**Background**

Cleaning contractors look after supermarkets, stations and hospitals with fewer night staff each year. They need an autonomous floor scrubber: a battery robot that sweeps, scrubs and dries hard indoor floors, and returns to its dock by itself. They buy in small fleets, and their own cleaners do the daily care.

**Goals**

- Scrub a 500 mm path, sweep at least 700 mm, and dry wider than it scrubs.
- Brush force adjustable from 250 N or less to at least 350 N.
- Carry at least 35 L of clean water, 25 L of dirty water and 1 L of litter.
- Run on 24 V at a rated 720 W, with two hours of scrubbing per charge. Recharge within 1.5 hours.
- Travel at 0.8 m/s or more, climb 8% ramps and cross 15 mm thresholds.
- Brushes, litter and drying unit come off without tools.
- People in front and at the front corners can see its signal light.

**Constraints**

- It passes straight through a 900 mm doorway, is at most 1150 mm long and 1350 mm high, and weighs under 200 kg empty.
- At full speed on a wet floor it stops short of a stair edge. Near obstacles, a touch on its front or flanks stops it before the contact turns hard.
- No single fault in the emergency stop circuit may keep the drives live. A stopped robot can still be pushed away by hand.
- It uses the contractors' existing docks: two charging contacts for 50 A, 76 mm apart and 620 mm above the floor, with the water nozzle midway. The dock fills but doesn't drain; dirty water goes to a floor drain by gravity.
- Wet floors, detergent, grit and knocks are daily conditions.
- About 300 a year. It is a middle-priced product: cost matters, but downtime matters more.

---

I start with the heaviest case. I plan for a robot of 180 kg empty. If the dock refills it while the dirty tank is full, 72 kg of water comes on top: 252 kg. An 8% ramp then takes 252 x 9.81 x 0.08 = 198 N, and rolling drag about 50 N more. The brushes, the suction and the wet floor set the rest.

**Scrubbing and sweeping in one pass**

A single 500 mm disc would scrub the path, but it takes 500 mm of length and throws litter aside. Two counter-rotating rollers, 100 mm in diameter, 500 mm long and 112 mm apart, take 212 mm and throw litter into a tray ahead of them. That fits between a front castor and a rear axle 545 mm apart. Two side brushes, 480 mm apart and 160 mm in radius, sweep 800 mm.

For the drive I compare one steered, driven front wheel with two driven rear wheels. The single wheel would need 248 N x 0.1 m = 25 N m without pause. Two 200 mm hub motors need 12.4 N m each and are rated 18 N m, so I take those. They also turn the robot on the spot, and their spring brakes hold it. They give 1 m/s, and 900 N of push at peak.

Each roller carries up to 210 N. On wet nylon, at a friction of 0.3, that is 210 x 0.3 x 0.05 = 3.15 N m. A 20 to 60 tooth belt brings it to 1.05 N m at the motor, exactly its rating. The peak is twice that, but there is no continuous reserve. Each spindle runs in two sealed 6001 bearings, which see only a few hundred newtons. The two drives sit on opposite ends, so they share every piece. The front roller comes out to the left and the rear one to the right, each behind two thumb screws.

Four 150 mm links guide the deck, and a self-locking 750 N actuator moves it. A spring of 9.9 N/mm sits between them. Weight and preload give 205 N on the floor; 22 mm of spring travel adds 218 N, so about 420 N. The actuator also lifts the deck 40 mm for thresholds, against some 190 N of weight with a full litter tray. A stop under the upper links keeps the deck's steel 8 mm off the floor when the bristles are worn.

The litter tray hangs ahead of the rollers on two stainless hooks. If one hook meets an obstacle at full push, 900 N x 102 mm over a section of 533 mm³ gives over 170 MPa. 304 yields at about 205 MPa, so a knock at speed may bend the hook; its depth has to be settled by test. A square tube along the housing carries the moment on to the end plates.

Each side brush has a 4 N m worm gear motor, or 25 N at the tips. A set screw in its hub would need a tool, so the hub's bore takes the flat of the motor's shaft, and a thumb screw from below holds it. A shorter actuator of the same family lifts both on one carrier, whose weight is far below 750 N.

**Drying behind a turning robot**

The squeegee is 706 mm wide and trails on an arm that swings 20 degrees each way, so it follows the wet path through a bend. A fixed beam would be dragged askew there, and push water toward one tip. A rope lifts it 9 degrees, about 53 mm at the blades. Even with all its 85 N at the blades, the rope needs 85 x 340 / 105 = 275 N of the actuator's 750 N. Lowered, the rope hangs slack and two small castors set the blades. Swung and lifted, the beam passes the skirts' corners by an estimated 6 mm, which I want to see on the first build.

**Water high, battery low**

Side by side, the tanks would move their weight across the robot as it cleans. I put them one behind the other over a stepped shelf. The 15 kg battery lies under the clean tank and slides out to the right. The recovery tank's inner floor is at 562 mm, so it drains by gravity through a hose on the left.

Suction of 18 kPa presses on that tank's broad walls with 0.018 x 368 x 445 = 2.9 kN each. Flat 7 mm polyethylene would cave in, so five flutes, 16 mm deep, run across each wall. Polyethylene creeps, so whether they hold for hours is to be tested. Steel straps on rubber hold both tanks, and slots in the frame take up their moulding shrinkage.

**Made 300 times a year**

Injection tools for covers this large wouldn't pay back. I vacuum-form them in 4 mm ABS and trim them on a router. That asks for shapes that leave a one-sided tool, so the skin is split into hood, front shell, side panels and rear panel. Only the small sensor pods are injection-moulded. Tanks and litter tray are rotationally moulded. The chassis is an 8 mm laser-cut S235 plate with welded rails; the upright frame is 4 mm sheet, bent and welded. Both are powder-coated. The roller deck's sheet metal, which lives in the spray, is stainless 304.

Motors, actuators, pump, valves, battery, sensors and electronics are bought. The controller board is our own.

**Touching things gently**

Only the rear wheels brake. On a wet level floor (friction 0.4) I estimate 1.35 m/s² after 50 ms, so 1 m/s takes 50 + 370 = 420 mm. Each wheel's brake needs 17 N m for that, which its maker has to confirm. The front drop sensors look 660 mm ahead of the castor.

Near obstacles the robot creeps at 0.18 m/s and stops in 21 mm. The bumper switches trip after 2 mm of its 25 mm travel, so 2 mm are left. The shell also floats 8 mm sideways. A flank turning at 0.08 m/s would stop in about 6 mm, and with the switch's 2 mm nothing would be left. So the controller turns it at 0.05 m/s: 3.4 + 2 = 5.4 mm.

Each contact of the stop button has its own channel to a safety relay, which feeds two contactors in series. A held button at the rear releases the brakes for pushing.

**Cables, hoses, assembly and care**

Electronics sit on the bulkhead in a dry front bay. Motor cables run along the deck plate and frame, with slack toward the moving units. Clean-water hoses are laid at a radius of 42 mm or more. Dock leads are 10 mm² for 50 A, and their contacts are drawn up on brass sleeves, so that no plastic carries the clamping force.

The squeegee's lift frame and the roller deck are hung under the chassis first, then wheels, castor and brush carrier. The upright frame comes down with its electronics fitted; tanks, battery, bumper and covers follow. In service, the side skirts pull off their magnets, the tray lifts 3 mm and slides out to the right, two hand knobs free the squeegee beam, and the water filter hangs under the tail within reach.

**Check against the brief**

- Scrubbing 500 mm, sweeping 800 mm, drying 706 mm: met.
- Brush force 205 to 420 N: met. At the top end the belts' losses take the roller motors slightly past their rating, so the controller has to limit long runs there; how long they may be is to be tested.
- Water about 42 L and 30 L: met. The dirty tank can fill first and end a run early.
- Litter 1 L: just met below the tray's sill (494 x 42 x 49 mm); more heaps above it.
- Two hours at 720 W: 25.6 V x 60 Ah = 1536 Wh against 1440, so by estimate a new battery just lasts at the lightest setting (205 N, 800 rpm, half suction), and one that has lost 7% misses. At middle pressure and full suction I estimate 1150 W and 1.3 hours: missed. A larger battery is the remedy, at a cost in mass, recharging and clean water: two hours there take 90 Ah, or 1.8 hours at the dock's 50 A, against the 1.5 asked. Its bay is full, so half as much battery again lifts the clean tank's floor by 90 mm and takes about 7 of the 42 L. Would the buyer accept that recharge, and 35 L without reserve?
- Recharge: 60 Ah at 50 A takes 1.2 hours: met.
- Speed 1 m/s: met on the level; missed before and on ramps down, where the controller holds it to 0.5 m/s and 0.8 is asked. That stays open: either the buyer accepts it, or the castor needs a brake too. Ramp 8%: met, with 12.4 of 18 N m and 248 of 494 N of wet grip.
- Threshold 15 mm: missed at a creep, and to be tested with a run-up. With half the loaded weight on it, the castor needs about 1260 N from a standstill, and the wheels push 900 N. It needs a run-up, with the deck raised. In a doorway it only creeps, so it needs a castor of about 160 mm and a longer nose for it to swivel in; 140 mm of length are to spare. That castor takes some 890 N, and 50 N of drag on top, so the creep's momentum still has to help. How bumper, lidar and side brushes make room for it has to be worked out. Wet tyres grip for only 0.4 x 252 x 9.81 / 2 = 494 N, so from a standstill even that castor misses a wet threshold; whether the creep's momentum carries it over is to be tested. The driven wheels need a friction of 0.62 at that edge, so they slip there too: tyres with more wet grip have to be found.
- Tool-free care: met for rollers, litter tray, squeegee and side brushes. With the side brushes lifted, a hand reaches under the bumper to their thumb screws, 63 mm above the floor.
- Signal light: met from the front. The lit slots end 202 mm from the middle, so what people at the corners see is to be tested.
- Doorway: 800 mm over the bristles when driving straight: met. Length 1010 mm and height 1207 mm over the stop button: met. Mass: 180 of 200 kg is planned, not added up, and the larger battery brings some 7.5 kg more, so the parts have to be weighed.
- Stair edge: on the level 420 of 660 mm by estimate, so to be tested. Down a wet 8% ramp only about 0.57 m/s² of braking is left and 1 m/s would need some 0.9 m. So the controller holds it to 0.5 m/s before and on each ramp down, by map and by a tilt sensor on its board: 25 + 219 = 244 mm. With a quarter less grip only 0.23 m/s² is left and it takes about 570 mm, so this is to be tested on a wet ramp.
- Soft touch: 23 of 25 mm at the front and 5.4 of 8 mm at the bumper's own flanks by estimate, so both are to be tested; missed on the flanks behind it, which have no switch. The side skirts need soft contact edges that stop the drives, and firm stops behind them, since only magnets at the top hold the skirts. Two things have to be worked out: how the edges meet an obstacle before the drain hose does, which stands out 15 mm past the left skirt, and how their leads part when a skirt is pulled off. Down the wet ramp the creep would take 9 + 28 + 2 = 39 of 25 mm, so the controller drops it to 0.08 m/s there (12 mm, or 20 with a quarter less grip), and the flanks' turning to 0.04 m/s (5.4 of 8 mm again).
- Emergency stop and pushing by hand: met by the circuit, to be proven by fault tests. With a flat battery the brakes stay shut, so pushing is missed there. They need a mechanical release too, on one lever at the rear handle that springs back. Hub motors whose brakes take a pull cable, and the cables' way to them, have to be worked out.
- Dock interface: met, with contacts 76 mm apart and 620 mm high, and the nozzle midway. Gravity drain: met, from 562 mm down. The squeegee reaches about 160 mm further back than the contacts; whether the docks leave room for it is to be tested.
- Detergent, grit and knocks: to be tested.
- Cost and downtime: not worked out. Before release the parts have to be priced for 300 a year, and the wear parts' lives and changing times listed.

The model below doesn't have the larger battery, the larger castor with its nose, the tyres with more wet grip, the skirts' contact edges or the brakes' mechanical release yet. All five, the buyer's answers and the test on a wet ramp hold up its release.

design.py (build123d, millimetres) builds the pieces and their assembly, and ends with product, the parts list, where each made piece names the folder of its shop programs. Part 1 of 6:

FILE: design.py
"""Autonomous floor scrubber-dryer, 500 mm class. Sizes are in the robot's own frame: its front is -y, its left +x. HEADING stands it on the floor."""
import math
from functools import cache

from build123d import *


# ---- Body covers
WALL, SEAM = 4, 1.5
BODY_LOW, BODY_TOP = 265, 1184
# z, front, the nose's half width, set-back and corner, half width and where it lies, the tail's half width, rear, the tail's corner
BODY = [(235, -378, 254, 26, 70, 299, 130, 291, 393, 56),
        (420, -372, 247, 27, 74, 293, 130, 280, 388, 56),
        (570, -361, 233, 28, 84, 287, 130, 269, 384, 58),
        (750, -339, 200, 26, 92, 281, 130, 258, 378, 62),
        (900, -316, 170, 22, 78, 274, 130, 247, 371, 66),
        (1030, -295, 144, 18, 58, 262, 130, 233, 359, 70),
        (1100, -283, 130, 16, 50, 248, 125, 220, 344, 76),
        (1136, -270, 121, 16, 48, 234, 120, 209, 324, 78),
        (1158, -241, 116, 16, 48, 214, 115, 193, 292, 76),
        (1174, -174, 114, 16, 48, 186, 100, 168, 246, 68),
        (BODY_TOP, -84, 100, 14, 44, 144, 70, 128, 192, 54)]
TAIL_SAG = 12  # crown of the back
HOOD_LINE = [(-318, 772), (-292, 790), (-239, 820), (-158, 856), (-73, 893), (16, 930), (112, 967), (222, 1005), (275, 1019)]  # y, z of the hood's edge
HOOD_REAR, SHOULDER_Z = HOOD_LINE[-1]
CHIN_Z, CHIN_RISE, CHIN_HALF = 746, 26, 144  # the hood's edge across the front is a parabola
SIDE_LINE = [(-152, 235), (-135, 400), (-113, 527), (-85, 612), (-42, 716), (0, 811), (35, 885), (62, 950), (75, 985)]  # y, z of the front shell's edge
WAIST_Z = 527  # seam between upper and lower side panels
REAR_HALF = 200  # rear panel
REAR_CORNER, CORNER_RELIEF = (REAR_HALF - SEAM / 2, SHOULDER_Z + SEAM / 2), 9
HOOD_DRAW = 34  # the hood leaves its tool, and the robot, forward and up
SCOOP_TOP, SCOOP_END = (-299, 1009), (-338, 770)  # y, z of the camera scoop's ends
SCOOP_HALF, SCOOP_BROW, SCOOP_LOOK, SCOOP_R = 84, 36, 30, 10
WINDOW_Z, WINDOW, SCOOP_WINDOW, PANE_T = 1063, (54, 30), (58, 20), 2
CONSOLE_AT, CONSOLE_TILT, CONSOLE_R, SCREEN_CUT = (321, 1085), 30, 12, (224, 138)  # flat for the screen
CREASE_AT, CREASE_TURN, CREASE_LEAN, CREASE_R = (290, 205, 265), 4.3, 1.4, 20  # facet at the tail of the lower panels
LID_NOTCH = (155, 52)  # half width and front of the tank's opening in the hood
COLLAR, COLLAR_WELL, COLLAR_LOW = (167, 42, 282), (138, 58, 255), 1138  # half width, front and rear of the foam collar that closes that opening, and of its well
COLLAR_GRIP, COLLAR_SQUEEZE = 1.5, 2.5  # it is drawn free: so much goes into the tank's neck, and into the covers
POD_Z, FRONT_POD_X, SIDE_POD_Y = 570, 118, (-235, 18)
FRONT_POD, SIDE_POD, POD_WALL, SONAR_D = (52, 30, 17, 9), (70, 36, 12, 13), 2, 16  # length, width, height, sensor off centre
STOP_HOLE, POWER_Y, POWER_HOLE = 22.5, -240, 22  # IEC 60947 panel hole
HOOD_SCREW, HOOD_CUSHION, HOOD_BAR, HOOD_BOLT_Z = (90, 31), 2, (20, 5), (960, 985)  # x, y on the hood's flat top; the arch that carries it
CHARGER_AT, RELEASE_AT = (-100, 890), (-40, 890)  # x, z of the hand charger's socket and of the brakes' release button
UPPER_SCREWS = [(-94, 544, (55, 5)), (-18, 729, (45, 5)), (77, 933, (40, 2)), (250, 996, (45, 3)), (273, 540, (75, 5))]  # y, z, standoff and its rubber washer
LOWER_SCREWS = [(-98, 513, (60, 2))]
TAIL_SCREWS = [(212, 280, (45, 3)), (212, 460, (40, 2))]  # x, z, standoff and washer
SHELL_HALF = 270  # the front shell lies on a small flat at each lower corner while it is trimmed
REAR_SCREWS = [(170, 285, (45, 5)), (174, 522, (40, 3)), (170, 812, (30, 3))]
SKIRT_SCREW = (150, 253, (25, 3))
TAB, TAB_HOLE = (50, 16, 3), 16  # glued behind the seams
HOSE_D, HOSE_BORE, HOSE_PITCH, HOSE_SLOT = 36, 28, 8, (92, 556, 574, 44)  # the slot's y, ends and width
DRAIN_AT = (112, 556)  # level with the slot's lower end, so that the lowered hose nowhere runs uphill
HOSE_WAY = [(198, *DRAIN_AT), (212, *DRAIN_AT), (226, *DRAIN_AT), (247, 106, 558), (268, 95, 565), (287, 87, 584), (295, 93, 618), (292, 118, 669), (289, 147, 724), (287, 182, 779), (284, 227, 835),
            (279, 278, 882), (270, 324, 914), (246, 364, 934), (210, 382, 941), (184, 385.5, 942), (167, 385.5, 942), (150, 385.5, 942)]
HOSE_CLIP = (168, 940)  # x, z
HANDLE_AT, HANDLE_D, HANDLE_HALF, ARM_T, ARM_H, ARM_BOLT_Y = (388, 1074), 25, 228, 10, 36, (215, 260)

# ---- Base covers
BASE_FRONT, BASE_REAR, BASE_HALF = -405, 402, 298
BASE_NOSE, BASE_HIP, BASE_TAIL = (284, -378, 80), -108, (390, 60)  # corners with their radii; where the side stops widening
BUMPER_LOW, BUMPER_TOP, BUMPER_RISE, BUMPER_REAR, SHOULDER_R = 82, 238, 2, -215, 18
SKIRT_FRONT, SKIRT_TOP, SKIRT_SPLIT, REAR_SKIRT_LOW = -211, 238, 234, 135
SKIRT_NOSE, BAND_NOSE = 251, (-298, 120)  # skirts and band draw in at their front ends, where the bumper floats over them
SKIRT_EDGE = [(SKIRT_FRONT - 60, 84), (-172, 80, 10), (-152, 91, 10), (-136, 62, 12), (-80, 55, 60), (430, 55)]
BAND_HALF, BAND_REAR, BAND_TOP, BAND_R = 262, 366, 263, 42  # the step that closes the lidar slot
LEDGE_FALL, SIDE_LEDGE, REAR_LEDGE = 3, ((269, 0, SKIRT_TOP), (1, 0)), ((0, 400, SKIRT_TOP), (0, 1))  # draft
LIGHT_Z, LIGHT_H, LIGHT_T, LIGHT_END = 204, 28, 3, -296
GUIDE_AT, GUIDE_D, GUIDE_H, GUIDE_Z, GUIDE_SLOT = (268, 362), 50, 19.5, 170, (288, 28)  # the slot's front and height
MAGNET, MAGNET_Y, MAGNET_Z, PAD, PAD_AT = (15, 5), (-168, 88, 270), 251, (16, 6), [(269, -80), (269, 300)]

# ---- Chassis
DECK_LOW, DECK_T = 220, 8
DECK_TOP = DECK_LOW + DECK_T
DECK_EDGE = [(120, -366, 100), (256, -346, 56), (264, -215, 10), (276, -178, 10), (280, -120, 10), (280, 356, 10), (274, 372, 6), (260, 378, 10)]
RAIL_X, RAIL_T = 116, 8
WHEEL_D, WHEEL_W, AXLE_Y, WHEEL_FACE, WHEEL_PCD, WHEEL_PILOT = 200, 50, 255, 222, 72, 52
WHEEL_BOLT_X, WHEEL_BOLT_Y = (160, 182), 55
CASTOR_Y, CASTOR, CASTOR_HOLES, CASTOR_T = -290, (100, 32, 128, 38), (60, 80), 8  # wheel, tread, height, trail
LIDAR_Y, LIDAR_EARS = -315, 38
# Only the two wheels brake. Full, scrubbing and on a wet floor (friction 0.4) the robot slows at 1.35 m/s2, after 50 ms of delay: from 1 m/s it stops in 420.
# Drop sensors. The front pair looks out of the lidar's slot, and sees the floor 660 ahead of the castor; the side pair outside the wheels' track, ahead of the tray's way out; the rear pair 90 behind the axle.
DROP_FRONT, DROP_DIP, DROP_SIDE, DROP_SPLAY, DROP_REAR = (135, -281, 270), 25, (274, -162, 178), 12, (200, 348)  # the brackets' knees, and the angles of the beams
DROP_SENSOR, DROP_OUT, DROP_ARM = (12, 50), 25, (30, 4)
# In reverse, and near anything that the lidar or a camera sees, the robot creeps at 0.18 m/s and stops in 21; it then turns its flanks at 0.05 m/s, and stops them in 3.4.
# Before and on each ramp down the controller allows 0.5 m/s; there the robot creeps at 0.08 m/s, and turns its flanks at 0.04 m/s.
# The bumper floats: back with its beam, and to either side on that beam. Its switches trip after 2.
BUMP_TRAVEL, BUMP_SIDE, BUMP_T, BUMP_PLATE_Y, BUMP_BEAM_Y = 25, 8, 6, -317, -372  # the bracket's front, the beam's back
BUMP_ROD, BUMP_SWITCH, BUMP_GAP, BUMP_DISC = (100, 154), (100, 179), 1.5, (60, 3)  # x, z; the switches see the discs until the bumper moves
BUMP_WAIST, BUFFER_AT, BUFFER = 185, (160, 202), (30, BUMP_PLATE_Y - BUMP_BEAM_Y - BUMP_TRAVEL)
BUMP_SPRING, SIDE_SPRING = (20, 1.6, 49, 66), (12, 1, 36, 46)  # outside, wire, fitted, free; the pairs hold the bumper with 44 N and 25 N
BLOCK_X, BLOCK, BLOCK_HOLES, SIDE_SWITCH = 160, 60, [(-18, -19), (-18, 19)], (29, -19)  # each flank's switch sees its block's outer edge until that flank is pushed in
SLIDE_T, SLIDE_PLAY, SLIDE_SLEEVE, SLIDE_WASHER = 3, 0.25, (6.2, 10), (6.4, 18, 1.6)
PORT_D, DECK_PORTS = 40, [(80, -165), (75, 100), (162, 156)]  # cable ways, each with a grommet
WATER_PORT = (-10, 208)  # in line with the pump's barbs
WATER_HOSE, WATER_BEND = 14, 42  # the clean water's hoses, and the radius that they are laid at

# ---- Upright frame and tanks
FRAME_T, FRAME_X, FRAME_FRONT, FRAME_REAR, FRAME_TOP = 4, 190, -198, 330, 1095
FRAME_OUT, BULK_FACE, BACK_FACE = FRAME_X + FRAME_T, FRAME_FRONT - FRAME_T, FRAME_REAR + FRAME_T
FRAME_BOLT_X, FRAME_BOLT_Y = 221, (-168, 88, 190, 290)
SHELF_LOW, SHELF_HIGH, SHELF_STEP = 420, 555, 40
BULK_PORT, TOP_PORT_Z, SHELF_PORT = (75, 298), 1018, (150, 300)
BATTERY_DOOR = (-138, 70, 412)  # front, rear and top of the opening in the right frame
TANK_WALL, TANK_R, GRIP = 7, 15, 0.08  # GRIP: what a plastic push fit is larger than its hole
TANK_PAD, LIP = (5.3, 20, 6), 3  # rubber pads take up the tanks' shrinkage; LIP: a grommet's flange
TANK_X = FRAME_X - TANK_PAD[2]
CLEAN_Y, CLEAN_TOP, CLEAN_CORNER = (-194, 38), 1000, 70  # 42 L
DIRTY_Y, DIRTY_FULL, DIRTY_TOP, DIRTY_NECK = (44, 268), 1000, 1160, 150  # 30 L up to the float switch
SUMP_X, SUMP_R, SUMP_BLEND = 162, 39, 6  # a small bowl round the drain, whose bore lies 18 below the floor
RIB_Z, RIB_HALF, RIB_DEPTH = range(605, 1000, 90), 150, 16  # they stiffen the recovery tank against 18 kPa
STEM, DRAIN_STEM, BARB = (20, 26), (30, 36), 10  # a fitting's stem and the hole for its grommet
SIDE_PADS = [(-50, 480), (-50, 790), (80, 620), (80, 870)]
TANK_STRAP, TANK_STRAP_HOLE, TANK_SLOT = (30, 3, 127), 112, (13.5, 5.5)  # width, thickness, leg; slots in the frame take up the tanks' shrinkage
TOP_STRAP_Y, STRAP_Z, FRONT_PAD_Z = 3, (830, 740, RIB_Z[2]), 865  # behind the clean tank, before and behind the recovery tank
CLEAN_FLOAT, DIRTY_FLOAT, FULL_FLOAT = (-20, 456), (70, 1024), (120, -40)
OUTLET_AT, FILL_AT, CAP_AT, CAP_D = (-110, -150), (-130, -60), (-58, -48), 60
BRIM, NECK_D, NECK_TOP, OVERFLOW_AT, OVERFLOW_LOW = 985, 50, BODY_TOP + LIP, (122, -150), 205  # what rises over the brim runs out under the chassis
PIPE_D, PIPE_Y, INLET_X, AIR_X, GROMMET_D = 38, 156, 84, -84, 48  # 38 mm suction hose
INLET_Z, AIR_Z, STAY_Z, STAY_H, STAY_L = (SHELF_HIGH - 50, 1108), (SHELF_HIGH - 23, 1098), 1075, 14, DIRTY_NECK - TANK_WALL - INLET_X
FLOAT_D, FLOAT_REACH, FLOAT_MOUTH, FLOAT_FLOOR = 42, 48, -14, -93  # from the air pipe's end
FLOAT_TRAVEL = FLOAT_MOUTH - FLOAT_FLOOR - FLOAT_D / 2 - math.sqrt(FLOAT_D ** 2 - (PIPE_D - 4) ** 2) / 2
MOUTH, LID, LID_T, SEAL_T, SEAL_FREE = (230, 96), (266, 142), 8, 5, 7
LID_Z = DIRTY_TOP + SEAL_T
HINGE_Y, HINGE_SCREW_X, HINGE_LEAF, LID_OPEN, BUCKLE_Y = 84, 60, 20, 100, 240
BASKET = (86, 92, 80)
BATTERY, BATTERY_Y, STRAP_X, STRAP = (376, 146, 180), -33, 110, (30, 2)
PLUG_Z, PLUG = 320, (60, 34, 26)  # on the battery's right end; pulled, it parts the battery from the robot
SPONGE, SPONGE_FITTED = (30, 130, 6), 4
STRAP_FOOT = BATTERY[1] / 2 + 17
STRAP_LINE = [(-STRAP_FOOT - 11, 1), (-BATTERY[1] / 2 - 1.5, 1), (-BATTERY[1] / 2 - 1.5, BATTERY[2] + SPONGE_FITTED + 1)]
DOCK_Z, DOCK, CONTACT_X, DOCK_BOLT_X, DOCK_SINK = 620, (170, 40, 52), 38, 72, 11
CONTACT, CONTACT_SINK, CONTACT_SLEEVE = (40, 32, 5), 2, 10
DOCK_LEAD, BARREL_RISE = 7, 3.7  # across a 10 mm2 lead and its terminal's barrel; that barrel's axis over the stud's face
REAR_CAMERA_Z, SLOT_CAMERA, CAMERA, CAMERA_HOLES, CAMERA_SPACERS = 720, (226, -250, 260), (90, 25, 25), 45, (50, 10)
SLOT_BOLT_X = (180, 204)  # the two low cameras look out of the slot's sides
HOSE_PORT = (25, 330, 90)  # the suction hose enters here
SUCTION_EAR_T, SUCTION_RIM, SUCTION_TOP = 8.5, 1.1, SHELF_HIGH - FRAME_T - TANK_PAD[2]
SUCTION_EARS = [(AIR_X + 80 * math.cos(math.radians(a)), PIPE_Y + 80 * math.sin(math.radians(a))) for a in (60, 180, 300)]
EXHAUST_TURN, EXHAUST_DROP, SILENCER_AT, TAIL_D, TAIL_LOW = -20, 62, (-82, 285), 48, 200
PUMP_AT, VALVE_AT, FILL_VALVE_AT = (100, 250), (128, 120), (-110, 700)
FILTER_AT, FILTER_BOLT, COCK, FILTER_BARBS = (-88, 350), 20, (-44, -22), (28, 55)  # the filter hangs under the tail, where a hand reaches its bowl and its cock
BOARD, BOARD_R, BOARD_Z, BOARD_LIFT = (180, 110, 1.6), 3, 595, 10
BOARD_HOLES = [(u, side * v) for u, v in ((-85, 50), (20, 37), (85, 50)) for side in (1, -1)]
PLUG_ROW, PLUG_SIDE, SUPPLY_U = 48, 83, -72
DROP_PLUGS, FLANK_PLUG = [(PLUG_SIDE, -20), (-PLUG_SIDE, 0)], (-62, 29)
BRIDGE_U, SWITCH_U, INPUT_U = [-52, -36, -20, -4, 12], [28, 44, 60, 74], [-72 + 12 * k for k in range(13)]
BOXES = {"computer": ((190, 130, 52), [(0, 745)]), "converter": ((46, 70, 30), [(152, 745)]), "wheel drive": ((150, 97, 32), [(-85, 458)]),  # width, height, depth; x, z
         "motor drive": ((96, 54, 28), [(118, 490), (118, 425), (118, 360)]), "contactor": ((40, 56, 55), [(-152, 352), (-152, 545)]), "fuse": ((46, 22, 25), [(-72, 356)]), "bus": ((20, 100, 25), [(29, 426)]),
         "logic fuse": ((40, 18, 22), [(-72, 388)]), "charge diode": ((56, 40, 25), [(10, 345)]), "precharge": ((30, 72, 25), [(-152, 620)]), "safety relay": ((45, 144, 40), [(-152, 734)])}

# ---- Roller deck
ROLLER_D, ROLLER_L, ROLLER_GAP, HEAD_Y = 100, 500, 112, 20
ROLLER_Z = ROLLER_D / 2
HEAD_HALF, HEAD_TOP, HEAD_T, HEAD_SIDE, PLATE_T = 254, 115, 3, 113, 4
HEAD_LIP, HEAD_LOW = 135, 16
DEFLECTOR, DEFLECTOR_AT, DEFLECTOR_LEAN = (36, 2), (23.5, 101), 34  # it turns what the rollers throw up between them forward, into the tray
BELT_PITCH, BELT_TEETH, BELT_W, PULLEY_TEETH, BELT_CENTRES = 3, 106, 9, (60, 20), 97.1  # GT 3M
MOTOR, MOTOR_HOLES, MOTOR_PILOT = (60, 140), 47.14, 38.1
HOUSING_D, HOUSING_IN, FLANGE_D, FLANGE_PCD = 40, 30, 64, 52
BEARING, BEARING_SEAT, SLIDING_SEAT = (12, 28, 8), 27.98, 28.01  # 6001: the one at the flange is pressed into an N7 seat, the one at the roller slides into an H7 seat
SPINDLE_HEX, SPINDLE_HEAD, SPINDLE_END, IDLER_END, PULLEY_S = 24, (-54, -31), 28, 12, 9.5
GUARD_POSTS, GUARD_LIFT = [(48, -27), (48, 27)], 25
COVER_SCREWS, COVER_DOWELS, SPLASH_SCREWS = [(70, -42), (70, 42)], [(-6, -61), (-6, 61)], [(-24, -46), (-24, 46)]
LINK_L, LINK_DROP, LINK_T, LUG_Y, LINK_Z = 150, 22, 8, 150, (90, 140)
LINK_X = RAIL_X + RAIL_T + 1.5
LINK_Y = LUG_Y + math.sqrt(LINK_L ** 2 - LINK_DROP ** 2)
DECK_LIFT, DECK_PRESS, DECK_SINK, DECK_FLOAT = 40, 22, 8, 42  # the actuator lifts, or presses into the spring and follows the bristles' wear; fully pressed, 20 of the float are left for bumps
SINK_SLOPE = math.asin((LINK_DROP + DECK_SINK) / LINK_L)
LINK_STOP = (LINK_Y - 45 * math.cos(SINK_SLOPE) + 17 * math.sin(SINK_SLOPE), LINK_Z[1] + LINK_DROP - 45 * math.sin(SINK_SLOPE) - 17 * math.cos(SINK_SLOPE))  # the upper links land here, with all steel 8 off the floor
LUG_REACH, LUG_T, FORK_HALF = 25, 5, 10.5
RAM_Y, RAM_TOP, RAM_LENGTH, BRIDGE_TOP = SHELF_STEP + FRAME_T + LUG_REACH, 496, 170, 176
RAM_EYE = RAM_TOP - RAM_LENGTH - DECK_LIFT
DECK_SPRING = (36, 4, 94, 97)  # 9.9 N/mm: with the deck's weight, 205 to 420 N on the floor
SLEEVE = (12.2, 25, 30)  # stop sleeve: it passes over the bush and meets the steel
SPRAY, SPRAY_WALL, SPRAY_HALF, SPRAY_X, SPRAY_INLET, INLET_L = 16, 1.5, 230, range(-210, 211, 60), 69, 23
TRAY, TRAY_LOW, TRAY_WALL, HANGER_X = (500, 48, 92), 30, 3, 120
TRAY_SILL = 52
HANGER_T, HANGER_DEPTH, HEAD_TUBE = 8, 20, (20, 3, 4)  # the wheels' peak push of 900 N on one hook stresses it to 180 MPa; a square tube (side, wall, corner) takes its moment to the end plates
TRAY_NOTCH, TRAY_DRAINS = (16, 3), range(-210, 211, 60)  # radius and depth of the notches that keep it on its hangers
TRAY_Y = HEAD_Y - HEAD_SIDE - 2 - TRAY[1] / 2

# ---- Side brushes
BRUSH_AT, BRUSH_R, TUFTS, TUFT_D, TUFT_DEPTH, TUFT_ROOT = (240, -302), 160, 12, 5, 13, (28, 62)
TUFT_BEND = math.radians(3)  # the floor bends each tuft up by 8
TUFT_SLOPE = math.atan2(TUFT_ROOT[1] - TUFT_D / 2, BRUSH_R - TUFT_ROOT[0]) + TUFT_BEND
CARRIER_Z, CARRIER_T, BRUSH_LIFT, BRUSH_WEAR, BRUSH_HOLES, GEARBOX_R = 90, 5, 20, 10, 34, 31
ROD_AT, ROD_D, BALL_BUSH, SHORT_RAM = (150, -176), 12, (21, 57, 32, 6), 135  # LMK12LUU
CARRIER_TOP = CARRIER_Z + CARRIER_T
LIFT_Y, LIFT_EYE = FRAME_FRONT + LUG_REACH, CARRIER_TOP + LUG_REACH

# ---- Squeegee
SQ_HINGE, SQ_LIFT, SQ_SWING, SQ_WEB = (200, 68), 9, 20, 116
SQ_ARM_Z, SQ_ARM_T, SQ_BOSS, SQ_POST = 72, 8, (30, 67, 47.5), (88, 260)
SQ_FRAME_T, SQ_PIN = 8, (16, 50)
SQ_HALF, SQ_TOP, SQ_WALL = 353, 50, (20, 47)  # 706 over the rear blade
SQ_FRONT, SQ_REAR = (-304, 805), (-100, 636)  # centre and smaller radius of each wall; swung and lifted, the beam passes behind the skirts' corners
SQ_T, SQ_WALL_T, SQ_WALL_HALF, SQ_BAND_X = 3, 4, 335, (-300, -200, -100, 0, 100, 200, 300)
SQ_KNOB, SQ_SPIGOT_Y, SQ_TIP, SQ_CASTOR_AT, SQ_CASTOR = (70, 517), 520, (328, 400), (70, 448), (40, 16, 52, 14)
SQ_LAY, SQ_STEM = 5, 35  # the blades lie over by this much before the castors touch; the stems go 8 higher for wear
SQ_ARM_END, SQ_ROLL, SQ_NEST = 384, 2.5, 16  # the yoke rolls on the arm's end, so that the blades follow the floor
YOKE_Y, YOKE_Z = SQ_ARM_END + SQ_ARM_T + 1.5, SQ_ARM_Z - math.sqrt(SQ_BOSS[0] ** 2 - SQ_NEST ** 2) / 2
SQ_HOOK = (5.7, 8.7)  # from the middle of each post to its spring
SQ_SPRING = (20, 1.6, SQ_POST[0] - sum(SQ_HOOK), 50)
ROPE_Y, ROPE_TOP = FRAME_REAR - LUG_REACH, 470
SQ_SAG = 1.1  # degrees, until the castors stand
ROPE_RATE = math.radians(ROPE_Y - SQ_HINGE[0])
ROPE_TRAVEL = SQ_LIFT * ROPE_RATE
SQ_FRAME_X = RAIL_X - 1.5

X, Y, Z = Vector(1, 0, 0), Vector(0, 1, 0), Vector(0, 0, 1)
SIDES = (1, -1)
CUT, KEEP = Mode.SUBTRACT, Mode.INTERSECT
FOOT = (Align.CENTER, Align.CENTER, Align.MIN)
PITCH = {3: 0.5, 4: 0.7, 5: 0.8, 6: 1, 8: 1.25, 12: 1.75}


# ================================================================ Features
def seat(at, way, across=None):
    """A place whose z points along way."""
    return Location(Plane(origin=at, x_dir=across, z_dir=way))


def block(x0, x1, y0, y1, z0, z1, mode=Mode.ADD):
    with Locations(((x0 + x1) / 2, (y0 + y1) / 2, (z0 + z1) / 2)):
        Box(abs(x1 - x0), abs(y1 - y0), abs(z1 - z0), mode=mode)


def rod(at, way, d, length, mode=Mode.ADD):
    with Locations(seat(at, way)):
        Cylinder(d / 2, length, align=FOOT, mode=mode)


def holes(spots, way, d, depth):
    with Locations(*[seat(at, way) for at in spots]):
        Cylinder(d / 2, depth, align=FOOT, mode=CUT)


def countersinks(places, d, depth, clear=3):
    """Seats for ISO 10642 screws, whose heads' tops lie at the places."""
    head, bore = 1.12 * d, d / 2 + 0.25
    with Locations(*places):
        add(revolve(outline([(0, clear), (head + clear, clear), (bore, bore - head), (bore, -depth), (0, -depth)], Plane.XZ), Axis.Z, mode=Mode.PRIVATE), mode=CUT)


def outline(points, plane=Plane.XY):
    """A closed sketch through (u, v) or (u, v, corner radius)."""
    corners, ends = [Vector(*p[:2]) for p in points], []
    for k, p in enumerate(corners):
        a, b = (corners[k - 1] - p).normalized(), (corners[(k + 1) % len(corners)] - p).normalized()
        r, half = points[k][2] if len(points[k]) > 2 else 0, math.radians(a.get_angle(b)) / 2
        ends.append([p + a * (r / math.tan(half)), p + (a + b).normalized() * (r / math.sin(half) - r), p + b * (r / math.tan(half))] if r else [p])
    with BuildSketch(plane) as shape:
        with BuildLine():
            for before, here in zip(ends[-1:] + ends, ends):
                if (before[-1] - here[0]).length > 1e-6:
                    Line(before[-1], here[0])
                if len(here) > 1:
                    ThreePointArc(*here)
        make_face()
    return shape.sketch


def both_sides(half):
    """The outline's left half, and its mirror image."""
    return half + [(-p[0], *p[1:]) for p in half[::-1] if p[0]]


def pad(u0, u1, v0, v1, r, plane=Plane.XY):
    return outline([(u0, v0, r), (u1, v0, r), (u1, v1, r), (u0, v1, r)], plane)


def centred(w, h, r, plane=Plane.XY):
    return pad(-w / 2, w / 2, -h / 2, h / 2, r, plane)


def folded(points, t, r, plane):
    """The section of a bent sheet, from the corners of its middle line and the inner radius."""
    line = [Vector(*p) for p in points]
    ways = [(b - a).normalized() for a, b in zip(line, line[1:])]
    sides = {1: [], -1: []}
    for p, a, b in zip(line, ways[:1] + ways, ways + ways[-1:]):
        mitre, turn = Z.cross(a + b) / (1 + a.dot(b)), a.cross(b).Z
        for side, edge in sides.items():
            q = p + mitre * (side * t / 2)
            edge.append((q.X, q.Y, 0 if abs(turn) < 1e-9 else r if turn * side > 0 else r + t))
    return outline(sides[1] + sides[-1][::-1], plane)


def turned(profile, mode=Mode.ADD):
    """Revolves (radius, z) about Z."""
    revolve(outline(profile, Plane.XZ), Axis.Z, mode=mode)


def blind_thread(d, depth, drilled):
    """A tapped hole along +z, with the tap drill's hole beyond it."""
    r = round(d - PITCH[d] + 0.01, 1) / 2
    return revolve(outline([(0, 0), (d / 2, 0), (d / 2, depth), (r, depth), (r, drilled), (0, drilled + 0.6 * r)], Plane.XZ), Axis.Z, mode=Mode.PRIVATE)


def mirrored(left):
    with BuildPart() as right:
        mirror(left, Plane.YZ)
    return right.part


def hexagon(flats, z, height, mode=Mode.ADD):
    corner = flats / math.sqrt(3)
    extrude(outline(ring(corner, 6), Plane.XY.offset(z)), amount=height, mode=mode)


def ring(radius, count, start=0):
    return [(radius * math.cos(a), radius * math.sin(a)) for a in (math.radians(start + 360 * k / count) for k in range(count))]


def square(w, h=None):
    return [(u * w / 2, v * (h or w) / 2) for u in SIDES for v in SIDES]


def across_x(x):
    return Plane.YZ.offset(x)


def across_y(y):
    """A sketch plane in x and z; it faces -y."""
    return Plane.XZ.offset(-y)


def level(z):
    return Plane.XY.offset(z)


def tilted(angle):
    """The direction that leans from +z toward -y."""
    return Vector(0, -math.sin(math.radians(angle)), math.cos(math.radians(angle)))


# ================================================================ Body covers
def body_outline(row):
    """Half of the body's outline from the nose to the tail: front, corner, side, corner, back."""
    z, front, nose, sag, nose_r, half, waist, tail, rear, tail_r = row
    knees = [Vector(0.45 * nose, front, z), Vector(nose, front + sag, z), Vector(half, waist, z), Vector(tail, rear - TAIL_SAG, z), Vector(0.45 * tail, rear, z)]
    off = lambda k, to, d: knees[k] + (knees[to] - knees[k]).normalized() * d
    ends = [Vector(0, front, z), off(1, 0, min(nose_r, nose / 2)), off(1, 2, nose_r), off(3, 2, tail_r), off(3, 4, min(tail_r, tail / 2)), Vector(0, rear, z)]
    arcs = zip(ends, knees, ends[1:], (4, 6, 8, 6, 4))
    return [a * (1 - t) ** 2 + k * (2 * t * (1 - t)) + b * t * t for a, k, b, n in arcs for t in (i / n for i in range(n))] + ends[-1:]


def even_rows(rows, count):
    """Rows at even steps on curves that never overshoot the given ones."""
    steps = [math.hypot(b[0] - a[0], max(abs(b[i] - a[i]) for i in (1, 5, 8))) for a, b in zip(rows, rows[1:])]
    rates = [[(v - u) / h for u, v in zip(a, b)] for a, b, h in zip(rows, rows[1:], steps)]
    slopes = [rates[0], *([2 * p * q / (p + q) if p * q > 0 else 0 for p, q in zip(a, b)] for a, b in zip(rates, rates[1:])), rates[-1]]
    out = []
    for i in range(count):
        s, k = i * sum(steps) / (count - 1), 0
        while k < len(steps) - 1 and s > steps[k]:
            s, k = s - steps[k], k + 1
        t, h = s / steps[k], steps[k]
        out.append([(1 + 2 * t) * (1 - t) ** 2 * a + t * (1 - t) ** 2 * h * p + t * t * (3 - 2 * t) * b + t * t * (t - 1) * h * q for a, b, p, q in zip(rows[k], rows[k + 1], slopes[k], slopes[k + 1])])
    return out


@cache
def body(inset=0):
    """The body's shape, or the room that lies inset under its skin."""
    halves = [body_outline(row)[::-1] for row in even_rows(BODY, 34)]
    rings = [half + [Vector(-p.X, p.Y, p.Z) for p in half[-2:0:-1]] for half in halves]
    count, middle, sections = len(rings[0]), rings[len(rings) // 2], []
    run = [sum((middle[(j + 1) % count] - middle[j]).length for j in range(k)) for k in range(count + 1)]
    for i, ring in enumerate(rings):
        below, above, points = rings[max(i - 1, 0)], rings[min(i + 1, len(rings) - 1)], []
        for j, p in enumerate(ring):
            along = (ring[(j + 1) % count] - p).normalized() * (p - ring[j - 1]).length + (p - ring[j - 1]).normalized() * (ring[(j + 1) % count] - p).length
            q = p - (above[j] - below[j]).cross(along).normalized() * inset
            points.append(Vector(q.X, q.Y, {0: p.Z - inset, len(rings) - 1: p.Z - inset}.get(i, q.Z)))
        sections.append(Wire(Edge.make_spline(points + points[:1], [(1, 0, 0)] * 2, parameters=run, scale=False)))
    return Solid.make_loft(sections)


@cache
def skin_at(origin, way, inset=0):
    """The plane that touches the body where a ray from inside leaves it."""
    face = body(inset).faces().sort_by(SortBy.AREA)[-1]
    point, normal = max(face.find_intersection_points(Axis(origin, way)), key=lambda hit: hit[0].dot(Vector(way)))
    normal *= math.copysign(1, normal.dot(Vector(way)))
    return Plane(point, Vector(0, 0, 1).cross(normal), normal)


def side_at(side, y, z, inset=0):
    return skin_at((0, y, z), (side, 0, 0), inset)


def rear_at(x, z, inset=0):
    return skin_at((x, 0, z), (0, 1, 0), inset)


def front_at(x, z, inset=0):
    return skin_at((x, 0, z), (0, -1, 0), inset)


def laid_on(touching, way, length, width):
    """The place of a flat strip on the inside of the skin; its z points inward."""
    along = (way - touching.z_dir * way.dot(touching.z_dir)).normalized()
    corners = [touching.origin + along * u + touching.z_dir.cross(along) * v for u, v in square(length, width)]
    sag = max((p - skin_at(tuple(p - touching.z_dir * 30), tuple(touching.z_dir), WALL).origin).dot(touching.z_dir) for p in corners)
    return seat(touching.origin - touching.z_dir * max(sag, 0), -touching.z_dir, along)


def sunk(touching, way):
    """The place of a countersunk screw whose head lies just under the skin."""
    slope = math.tan(math.radians(touching.z_dir.get_angle(way)))
    return seat(touching.origin - way * round(4.5 * slope + 0.1, 1), way)


def side_screws(side, rows):
    return [sunk(side_at(side, y, z), X * side) for y, z, _ in rows]


def rear_screws(side, rows):
    return [sunk(rear_at(side * x, z), Y) for x, z, _ in rows]


def pod_place(touching, way, pod):
    return seat(touching.origin, touching.z_dir, way - touching.z_dir * way.dot(touching.z_dir))


def front_pods():
    return [pod_place(front_at(side * FRONT_POD_X, POD_Z), X * -side, FRONT_POD) for side in SIDES]


def side_pods(y):
    return [pod_place(side_at(side, y, POD_Z), Z, SIDE_POD) for side in SIDES]


def sonars(places, pod):
    return [at * Pos(pod[3], 0, pod[2]) for at in places]


def sonar_holes(places, pod):
    with Locations(*[at * Pos(0, 0, -pod[2] - WALL) for at in sonars(places, pod)]):
        Cylinder(SONAR_D / 2 + 1, 4 * WALL, mode=CUT)


BROW = Plane(Vector(0, *SCOOP_TOP) - tilted(SCOOP_LOOK) * (SCOOP_BROW / 2), X, tilted(90 + SCOOP_LOOK))
CONSOLE = Plane((0, *CONSOLE_AT), -X, tilted(CONSOLE_TILT - 90))
FACET = Plane(CREASE_AT, z_dir=Z.rotate(Axis.Y, 90 - CREASE_LEAN).rotate(Axis.Z, CREASE_TURN))


def scoop(inset=0):
    """The hollow under the hood's brow, through which the lower camera sees the floor."""
    knee = BROW.from_local_coords((0, -SCOOP_BROW / 2))
    down = (Vector(0, *SCOOP_END) - knee).normalized()
    back = Plane(knee, X, Vector(0, down.Z, -down.Y))
    with BuildPart() as hollow:
        block(-2 * SCOOP_HALF, 2 * SCOOP_HALF, SCOOP_TOP[0] - 95 - inset, SCOOP_TOP[0] + 40, SCOOP_END[1] - 50 - inset, SCOOP_TOP[1] + 70 + inset)
        split(bisect_by=back.offset(-inset))
        split(bisect_by=BROW.offset(-inset))
        for side in SIDES:
            split(bisect_by=Plane(knee + X * (side * SCOOP_HALF), z_dir=back.z_dir - X * (side * 0.9) - down * 0.09).offset(-inset))
        fillet([e for e in hollow.edges() if e.center().Y > SCOOP_TOP[0] - 70 and e.center().Z > SCOOP_END[1] and abs(e.center().X) < 2 * SCOOP_HALF - 1], 8 + inset)
    return hollow.part


@cache
def hood_form(inset=0):
    with BuildPart() as form:
        add(body(inset))
        add(scoop(inset), mode=CUT)
        fillet(form.faces().sort_by(SortBy.AREA)[-1].inner_wires()[0].edges(), SCOOP_R - inset)
    return form.part


@cache
def rear_form(inset=0):
    with BuildPart() as form:
        add(body(inset))
        split(bisect_by=CONSOLE.offset(-inset), keep=Keep.BOTTOM)
        fillet(form.faces().filter_by(CONSOLE)[0].edges(), CONSOLE_R - inset)
    return form.part


@cache
def lower_form(inset=0):
    with BuildPart() as form:
        add(body(inset))
        split(bisect_by=FACET.offset(-inset), keep=Keep.BOTTOM)
        fillet(form.faces().filter_by(FACET)[0].edges().filter_by(GeomType.BSPLINE), CREASE_R - inset)
    return form.part


def above_hood_line(shift):
    """Seen from the side: all above the hood's edge. At the front it runs out into what is trimmed off."""
    line = [(y, z + shift) for y, z in HOOD_LINE]
    lead = [(-450, 700), (-365, 700)] if shift > 0 else [(-450, line[0][1])]
    with BuildSketch(Plane.YZ) as region:
        with BuildLine():
            Spline(*line)
            Polyline(line[-1], (450, line[-1][1]), (450, 1250), (-450, 1250), *lead, line[0])
        make_face()
        fillet(region.vertices().sort_by_distance((*line[0], 0))[0], 10)
    return region.sketch


def above_chin(shift):
    """Seen from the front: all above the hood's edge. At the corners it runs out into what is trimmed off."""
    top = CHIN_Z + CHIN_RISE + shift
    lead = top + 10 if shift > 0 else 1240
    with BuildSketch(Plane.XZ) as region:
        with BuildLine():
            Bezier((-CHIN_HALF, top), (0, top - 2 * CHIN_RISE), (CHIN_HALF, top))
            Polyline((CHIN_HALF, top), (320, lead), (320, 1250), (-320, 1250), (-320, lead), (-CHIN_HALF, top))
        make_face()
        fillet([v for v in region.vertices() if abs(v.X) == CHIN_HALF], 10)
    return region.sketch


def behind_side_line(shift):
    line = [(y + shift, z) for y, z in SIDE_LINE]
    with BuildSketch(Plane.YZ) as region:
        with BuildLine():
            Spline(*line)
            Polyline(line[-1], (line[-1][0], 1260), (460, 1260), (460, line[0][1]), line[0])
        make_face()
    return region.sketch


def lid_notch():
    """The opening for the tank's top."""
    return pad(-LID_NOTCH[0], LID_NOTCH[0], LID_NOTCH[1], 420, 12, level(BODY_TOP))


def hood_windows():
    return [centred(*size, 4, across_y(-200).shift_origin((0, -200, z))) for size, z in ((WINDOW, WINDOW_Z), (SCOOP_WINDOW, BROW.origin.Z + 1))]


def power_place():
    return Location(skin_at((0, POWER_Y, 900), (0, 0, 1)))


HOOD_SCREWS = [Pos(side * HOOD_SCREW[0], HOOD_SCREW[1], BODY_TOP) for side in SIDES]


def make_hood():
    with BuildPart() as hood:
        add(hood_form())
        extrude(above_hood_line(SEAM / 2), amount=320, both=True, mode=KEEP)
        extrude(above_chin(SEAM / 2), amount=450, both=True, mode=KEEP)
        split(bisect_by=across_y(HOOD_REAR))
        add(hood_form(WALL), mode=CUT)
        extrude(lid_notch(), amount=100, both=True, mode=CUT)
        for window in hood_windows():
            extrude(window, amount=120, mode=CUT)
        rod((0, 0, BODY_TOP + 5), -Z, STOP_HOLE, 20, CUT)
        rod((*CAP_AT, BODY_TOP + 5), -Z, CAP_D, 20, CUT)  # filler
        countersinks(HOOD_SCREWS, 4, 10)
        with Locations(power_place()):
            Cylinder(POWER_HOLE / 2, 20, mode=CUT)
    return hood.part


def make_front_shell():
    with BuildPart() as shell:
        add(body())
        block(-SHELL_HALF, SHELL_HALF, -420, 420, BODY_LOW, BODY_TOP, KEEP)
        extrude(behind_side_line(-SEAM / 2), amount=320, both=True, mode=CUT)
        extrude(above_hood_line(-SEAM / 2), amount=320, both=True, mode=CUT)
        extrude(above_chin(-SEAM / 2), amount=450, both=True, mode=CUT)
        add(body(WALL), mode=CUT)
        sonar_holes(front_pods(), FRONT_POD)
        sonar_holes(side_pods(SIDE_POD_Y[0]), SIDE_POD)
    return shell.part


def side_blank(form, low, high):
    with BuildPart() as blank:
        add(form())
        block(REAR_HALF + SEAM / 2, 320, -200, 420, low, high, KEEP)
        extrude(behind_side_line(SEAM / 2), amount=330, mode=KEEP)
        extrude(above_hood_line(-SEAM / 2), amount=330, mode=CUT)
        add(form(WALL), mode=CUT)
    return blank.part


def hose_slot():
    y, low, high, w = HOSE_SLOT
    return pad(y - w / 2, y + w / 2, low - w / 2, high + w / 2, w / 2, across_x(REAR_HALF))


@cache
def upper_panel():
    with BuildPart() as panel:
        add(side_blank(body, WAIST_Z + SEAM / 2, 1100))
        countersinks(side_screws(1, UPPER_SCREWS), 4, 25)
        sonar_holes(side_pods(SIDE_POD_Y[1])[:1], SIDE_POD)
    return panel.part


def make_left_upper_panel():
    with BuildPart() as panel:
        add(upper_panel())
        extrude(hose_slot(), amount=120, mode=CUT)
    return panel.part


def make_right_upper_panel():
    return mirrored(upper_panel())


@cache
def make_left_lower_panel():
    with BuildPart() as panel:
        add(side_blank(lower_form, BODY_LOW, WAIST_Z - SEAM / 2))
        countersinks(side_screws(1, LOWER_SCREWS) + rear_screws(1, TAIL_SCREWS), 4, 25)
    return panel.part


def make_right_lower_panel():
    return mirrored(make_left_lower_panel())


def rear_openings():
    """Seen from behind: the sides where the side panels lie, the handle's slots, and the windows for screen, camera, dock and hose."""
    plane, (x, z) = across_y(420), REAR_CORNER
    at = lambda u, v: plane.shift_origin((u, 420, v))
    sides = [pad(*sorted((side * x, side * 330)), 200, z, 0, plane) for side in SIDES]
    slots = [centred(ARM_T + 4, ARM_H + 6, 4.5, at(side * (FRAME_OUT + ARM_T / 2), HANDLE_AT[1])) for side in SIDES]
    return sides, slots + [centred(SCREEN_CUT[0], SCREEN_CUT[1] * math.cos(math.radians(CONSOLE_TILT)) + 3, 5, at(0, CONSOLE_AT[1] - 1)), centred(*WINDOW, 4.5, at(0, REAR_CAMERA_Z)),
                           centred(DOCK[0] + 4, DOCK[1] + 4, 5, at(0, DOCK_Z)), centred(HOSE_PORT[2] + 20, HOSE_PORT[2], 40, at(HOSE_PORT[0] - 10, HOSE_PORT[1]))]


def clip_place():
    touching = rear_at(*HOSE_CLIP)
    return seat(touching.origin + touching.z_dir * 0.05, touching.z_dir, Z.cross(touching.z_dir))


def rear_ports():
    return [Location(rear_at(*spot)) for spot in (RELEASE_AT, CHARGER_AT)]


def make_rear_panel():
    with BuildPart() as panel:
        add(rear_form())
        block(-320, 320, HOOD_REAR + SEAM, 420, BODY_LOW, 1250, KEEP)
        countersinks([at for side in SIDES for at in rear_screws(side, REAR_SCREWS)], 4, 25)
        with Locations(clip_place()):
            Cylinder(1.5, 20, mode=CUT)
        with Locations(*rear_ports()):
            Cylinder(POWER_HOLE / 2, 20, mode=CUT)
        add(rear_form(WALL), mode=CUT)
        for opening in sum(rear_openings(), []):
            extrude(opening, amount=200, mode=CUT)
        holes([(side * REAR_CORNER[0], 420, REAR_CORNER[1]) for side in SIDES], -Y, CORNER_RELIEF, 120)
    return panel.part


def seam_tabs(rows, way):
    """Tabs under the screws of rows, which reach along way to the next cover."""
    return [laid_on(side_at(side, y + TAB_HOLE * way.Y, z + TAB_HOLE * way.Z, WALL), way, *TAB[:2]) for side in SIDES for y, z, _ in rows]


def chin_tabs():
    return [laid_on(front_at(side * 60, CHIN_Z - 8, WALL), -Z, *TAB[:2]) for side in SIDES]


def make_seam_tab():
    with BuildPart() as tab:
        extrude(centred(*TAB[:2], 3), amount=TAB[2])
        holes([(-TAB_HOLE, 0)], Z, 6, TAB[2])
    return tab.part


def pod_shape(pod, inset=0):
    """A sensor pod's outside, or the room in it."""
    length, width, height, _ = pod
    with BuildPart() as shape:
        with BuildSketch():
            SlotOverall(length - 2 * inset, width - 2 * inset)
        extrude(amount=height - inset, taper=6)
        fillet(shape.edges().group_by(Axis.Z)[-1], 3.5 - inset)
    return shape.part


def sensor_pod(pod):
    with BuildPart() as cup:
        add(pod_shape(pod))
        add(pod_shape(pod, POD_WALL), mode=CUT)
        holes([(pod[3], 0)], Z, SONAR_D, pod[2])
    return cup.part


def make_front_pod():
    return sensor_pod(FRONT_POD)


def make_side_pod():
    return sensor_pod(SIDE_POD)


def pane(size):
    with BuildPart() as glass:
        extrude(centred(size[0] + 8, size[1] + 7, 3), amount=PANE_T)
    return glass.part


def make_camera_window():
    return pane(WINDOW)


def make_scoop_window():
    return pane(SCOOP_WINDOW)


def window_places():
    return [laid_on(touching, X, WINDOW[0] + 8, WINDOW[1] + 7) for touching in (front_at(0, WINDOW_Z, WALL), rear_at(0, REAR_CAMERA_Z, WALL))]


def make_handle_arm():
    """From its bolts on the frame to the bar, which lies at the origin."""
    with BuildPart() as arm:
        extrude(pad(ARM_BOLT_Y[0] - HANDLE_AT[0] - ARM_H / 2, ARM_H / 2, -ARM_H / 2, ARM_H / 2, ARM_H / 2, level(-ARM_T / 2)), amount=ARM_T)
        holes([(0, 0, -ARM_T)], Z, HANDLE_D + 0.5, 2 * ARM_T)
        holes([(y - HANDLE_AT[0], 0, -ARM_T) for y in ARM_BOLT_Y], Z, 9, 2 * ARM_T)
        holes([(0, 0, 0)], -Y, 5, ARM_H)
    return arm.part


def make_handle_bar():
    with BuildPart() as bar:
        Cylinder(HANDLE_D / 2, 2 * HANDLE_HALF)
        Cylinder(HANDLE_D / 2 - 2, 2 * HANDLE_HALF, mode=CUT)
    return bar.part


def make_handle_cap():
    plug = (HANDLE_D + GRIP) / 2 - 2
    ribs = [p for z in (-13, -9, -5) for p in ((plug - 1.5, z - 0.6), (plug, z), (plug, z + 1), (plug - 1.5, z + 1))]  # they are larger, and fold over in the tube
    with BuildPart() as cap:
        turned([(0, -14), (plug - 1.5, -14), *ribs, (plug - 1.5, 0), (15, 0, 2), (15, 12, 9), (0, 12)])
    return cap.part


def hose_line():
    return Edge.make_spline([Vector(*p) for p in HOSE_WAY], [X, -X])


def make_drain_hose():
    line = hose_line()
    cuff, count = 28, int((line.length - 56) / HOSE_PITCH)
    steps = [(0, 34)] + [(cuff + (k + f) * HOSE_PITCH, d) for k in range(count) for f, d in ((0, HOSE_D - 5), (0.3, HOSE_D), (0.7, HOSE_D))] + [(cuff + count * HOSE_PITCH, 34), (line.length, 34)]
    frames, across = [], Y
    for s, _ in steps:
        way = line.tangent_at(s / line.length)
        across = (across - way * across.dot(way)).normalized()
        frames.append(Plane(line.position_at(s / line.length), across, way))
    skin = lambda rows: Solid.make_loft([Wire.make_circle(d / 2, frame) for frame, d in rows], ruled=True)
    with BuildPart() as hose:
        add(skin([(frame, d) for frame, (_, d) in zip(frames, steps)]))
        add(skin([(frame, HOSE_BORE) for frame in [frames[0].offset(-1), *frames[1:-1:3], frames[-1].offset(1)]]), mode=CUT)
    return hose.part


def make_drain_plug():
    r = HOSE_BORE / 2
    with BuildPart() as plug:
        turned([(0, -12), (r - 1, -12), (r + 0.6, -8), (r, -8), (r + 0.6, -4), (r, -4), (r, 0), (17, 0), (17, 12, 3), (0, 12)])
    return plug.part


def make_hose_clip():
    """A spring clip for the hose's cuff, along x."""
    with BuildPart() as clip:
        block(-8, 8, -10, 10, 0, 5)
        rod((-8, 0, 22), X, 39, 16)
        rod((-8, 0, 22), X, 34, 16, CUT)
        block(-8, 8, -14, 14, 28, 45, CUT)
        holes([(0, 0, 0)], Z, 4.2, 8)
        holes([(0, 0, 2)], Z, 8, 8)
    return clip.part


# ================================================================ Base covers
def base_plan(inset, z, nose_x=BASE_NOSE[0], hip=BUMPER_REAR):
    (_, nose_y, nose_r), (tail_y, tail_r) = BASE_NOSE, BASE_TAIL
    with BuildSketch(level(z)) as plan:
        with BuildLine():
            ThreePointArc((-nose_x, nose_y), (0, BASE_FRONT), (nose_x, nose_y))
            ThreePointArc((-BASE_HALF, tail_y), (0, BASE_REAR), (BASE_HALF, tail_y))
            for side in SIDES:
                Polyline((side * nose_x, nose_y), (side * BASE_HALF, hip), (side * BASE_HALF, tail_y))
        make_face()
        for y, r in ((nose_y, nose_r), (tail_y, tail_r), (hip, 300)):
            fillet([v for v in plan.vertices() if abs(v.Y - y) < 0.01], r)
        if inset:
            offset(amount=-inset)
    return plan.sketch

@cache
def bumper_form(inset=0):
    with BuildPart() as form:
        extrude(base_plan(inset, 20), amount=260)
        split(bisect_by=Plane((0, BASE_FRONT, BUMPER_TOP), X, tilted(BUMPER_RISE)).offset(-inset), keep=Keep.BOTTOM)
        fillet(form.faces().sort_by(Axis.Z)[-1].edges(), SHOULDER_R - inset)
    return form.part


@cache
def skirt_form(ledge, inset=0):
    """The ledge is a point on the skirt's top, and the way that it falls."""
    with BuildPart() as form:
        extrude(base_plan(inset, 20, SKIRT_NOSE, BASE_HIP), amount=SKIRT_TOP + 30)
        split(bisect_by=Plane(ledge[0], z_dir=Z + Vector(ledge[1]) * math.tan(math.radians(LEDGE_FALL))).offset(-inset), keep=Keep.BOTTOM)
        fillet(form.faces().sort_by(Axis.Z)[-1].edges(), SHOULDER_R - inset)
        extrude(outline(both_sides([(BAND_HALF - inset, BAND_NOSE[0] + inset, BAND_NOSE[1] - inset), (BAND_HALF - inset, BAND_REAR - inset, BAND_R - inset)]), level(SKIRT_TOP - 50)), amount=110)
        fillet(max(form.faces().filter_by(GeomType.PLANE), key=lambda face: len(face.inner_wires())).inner_wires()[0].edges(), 2 + inset)
    return form.part


def lidar_notch():
    """What the bumper's top leaves free for the lidar and the skirts' band, through all its travel."""
    rear, lidar, band = BUMPER_REAR - BUMP_TRAVEL, 34 + BUMP_SIDE, BAND_HALF + BUMP_SIDE + 2
    return outline(both_sides([(lidar, LIDAR_Y - LIDAR_EARS - BUMP_TRAVEL, 10), (lidar, rear, 10), (band, rear, 10), (band, 0)]), level(BUMPER_TOP - 10))


def light_slots():
    return [pad(x - 62, x + 62, LIGHT_Z - 5, LIGHT_Z + 5, 5, across_y(-360)) for x in (-140, 0, 140)]


def make_bumper():
    with BuildPart() as bumper:
        add(bumper_form())
        block(-320, 320, -420, BUMPER_REAR, BUMPER_LOW, 300, KEEP)
        add(bumper_form(WALL), mode=CUT)
        extrude(lidar_notch(), amount=30, mode=CUT)
        for slot in light_slots():
            extrude(slot, amount=60, mode=CUT)
    return bumper.part


def make_light_strip():
    """The opal band round the bumper."""
    with BuildPart() as strip:
        extrude(base_plan(-0.1 - LIGHT_T, LIGHT_Z - LIGHT_H / 2), amount=LIGHT_H)
        extrude(base_plan(-0.1, 0), amount=300, mode=CUT)
        extrude(outline([(-420, LIGHT_Z - LIGHT_H / 2), (LIGHT_END, LIGHT_Z - LIGHT_H / 2, 12), (LIGHT_END, LIGHT_Z + LIGHT_H / 2, 12), (-420, LIGHT_Z + LIGHT_H / 2)], Plane.YZ), amount=320, both=True, mode=KEEP)
    return strip.part


def make_led_strip():
    with BuildPart() as strip:
        extrude(base_plan(WALL + 0.05, LIGHT_Z - 9), amount=18)
        extrude(base_plan(WALL + 3, 0), amount=300, mode=CUT)
        block(-208, 208, -420, -300, 0, 300, KEEP)
    return strip.part


def skirt_cuts():
    """Seen from the side: what lies under the skirt's edge, and the guide roller's slot."""
    z = GUIDE_Z + GUIDE_H / 2
    return [outline(SKIRT_EDGE + [(SKIRT_EDGE[-1][0], 0), (SKIRT_EDGE[0][0], 0)], Plane.YZ), pad(GUIDE_SLOT[0], 440, z - GUIDE_SLOT[1] / 2, z + GUIDE_SLOT[1] / 2, GUIDE_SLOT[1] / 2, Plane.YZ)]


@cache
def make_left_skirt():
    with BuildPart() as skirt:
        add(skirt_form(SIDE_LEDGE))
        block(SKIRT_SPLIT + SEAM / 2, 320, SKIRT_FRONT, 420, 30, BAND_TOP, KEEP)
        add(skirt_form(SIDE_LEDGE, WALL), mode=CUT)
        for cut in skirt_cuts():
            extrude(cut, amount=320, mode=CUT)
    return skirt.part


def make_right_skirt():
    return mirrored(make_left_skirt())


SKIRT_SCREWS = [seat((side * SKIRT_SCREW[0], BAND_REAR, SKIRT_SCREW[1]), Y) for side in SIDES]


def make_rear_skirt():
    with BuildPart() as skirt:
        add(skirt_form(REAR_LEDGE))
        block(SEAM / 2 - SKIRT_SPLIT, SKIRT_SPLIT - SEAM / 2, 300, 420, REAR_SKIRT_LOW, BAND_TOP, KEEP)
        add(skirt_form(REAR_LEDGE, WALL), mode=CUT)
        countersinks(SKIRT_SCREWS, 4, 10, 1)
    return skirt.part


def make_guide_roller():
    with BuildPart() as roller:
        turned([(5.1, 0.5), (5.6, 0), (GUIDE_D / 2 - 2, 0), (GUIDE_D / 2, 2), (GUIDE_D / 2, GUIDE_H - 2), (GUIDE_D / 2 - 2, GUIDE_H), (5.1, GUIDE_H)])
    return roller.part


def bumper_inside(x):
    """The y of the bumper's inner face."""
    radius = (BASE_NOSE[0] ** 2 + (BASE_NOSE[1] - BASE_FRONT) ** 2) / (2 * (BASE_NOSE[1] - BASE_FRONT))
    return BASE_FRONT + radius - math.sqrt((radius - WALL) ** 2 - x ** 2)


SLIDE_STACK = BUMP_T + 2 * (SLIDE_T + SLIDE_PLAY)
BEAM_FACE = BUMP_BEAM_Y - BUMP_T
BLOCK_Y = BEAM_FACE - SLIDE_PLAY - SLIDE_T
BLOCK_ENDS = [round(BLOCK_Y - bumper_inside(BLOCK_X + u) - 0.1, 1) for u in (-BLOCK / 2, BLOCK / 2)]


def make_bumper_block():  # screwed to its slide first, then bonded inside the bumper
    half = BLOCK / 2
    with BuildPart() as part:
        extrude(outline([(-half, 0), (half, 0), (half, BLOCK_ENDS[1]), (-half, BLOCK_ENDS[0])], Plane.XZ), amount=half, both=True)
        holes(BLOCK_HOLES, Z, 6, BLOCK)
    return part.part


def make_slide_plate():  # one on each face of the beam; the narrow window keeps the side spring in
    half, end = BLOCK / 2, SIDE_SPRING[2] / 2 + 6
    edge = [(-half, half, 4), (-4, half, 4), (8, 10, 4), (end, 10, 3)]
    with BuildPart() as plate:
        extrude(outline(edge + [(u, -v, r) for u, v, r in edge[::-1]]), amount=SLIDE_T)
        extrude(centred(SIDE_SPRING[2], SIDE_SPRING[0] - 1.4, 0), amount=SLIDE_T, mode=CUT)
        holes(BLOCK_HOLES, Z, SLIDE_SLEEVE[1] + 0.2, SLIDE_T)
    return plate.part
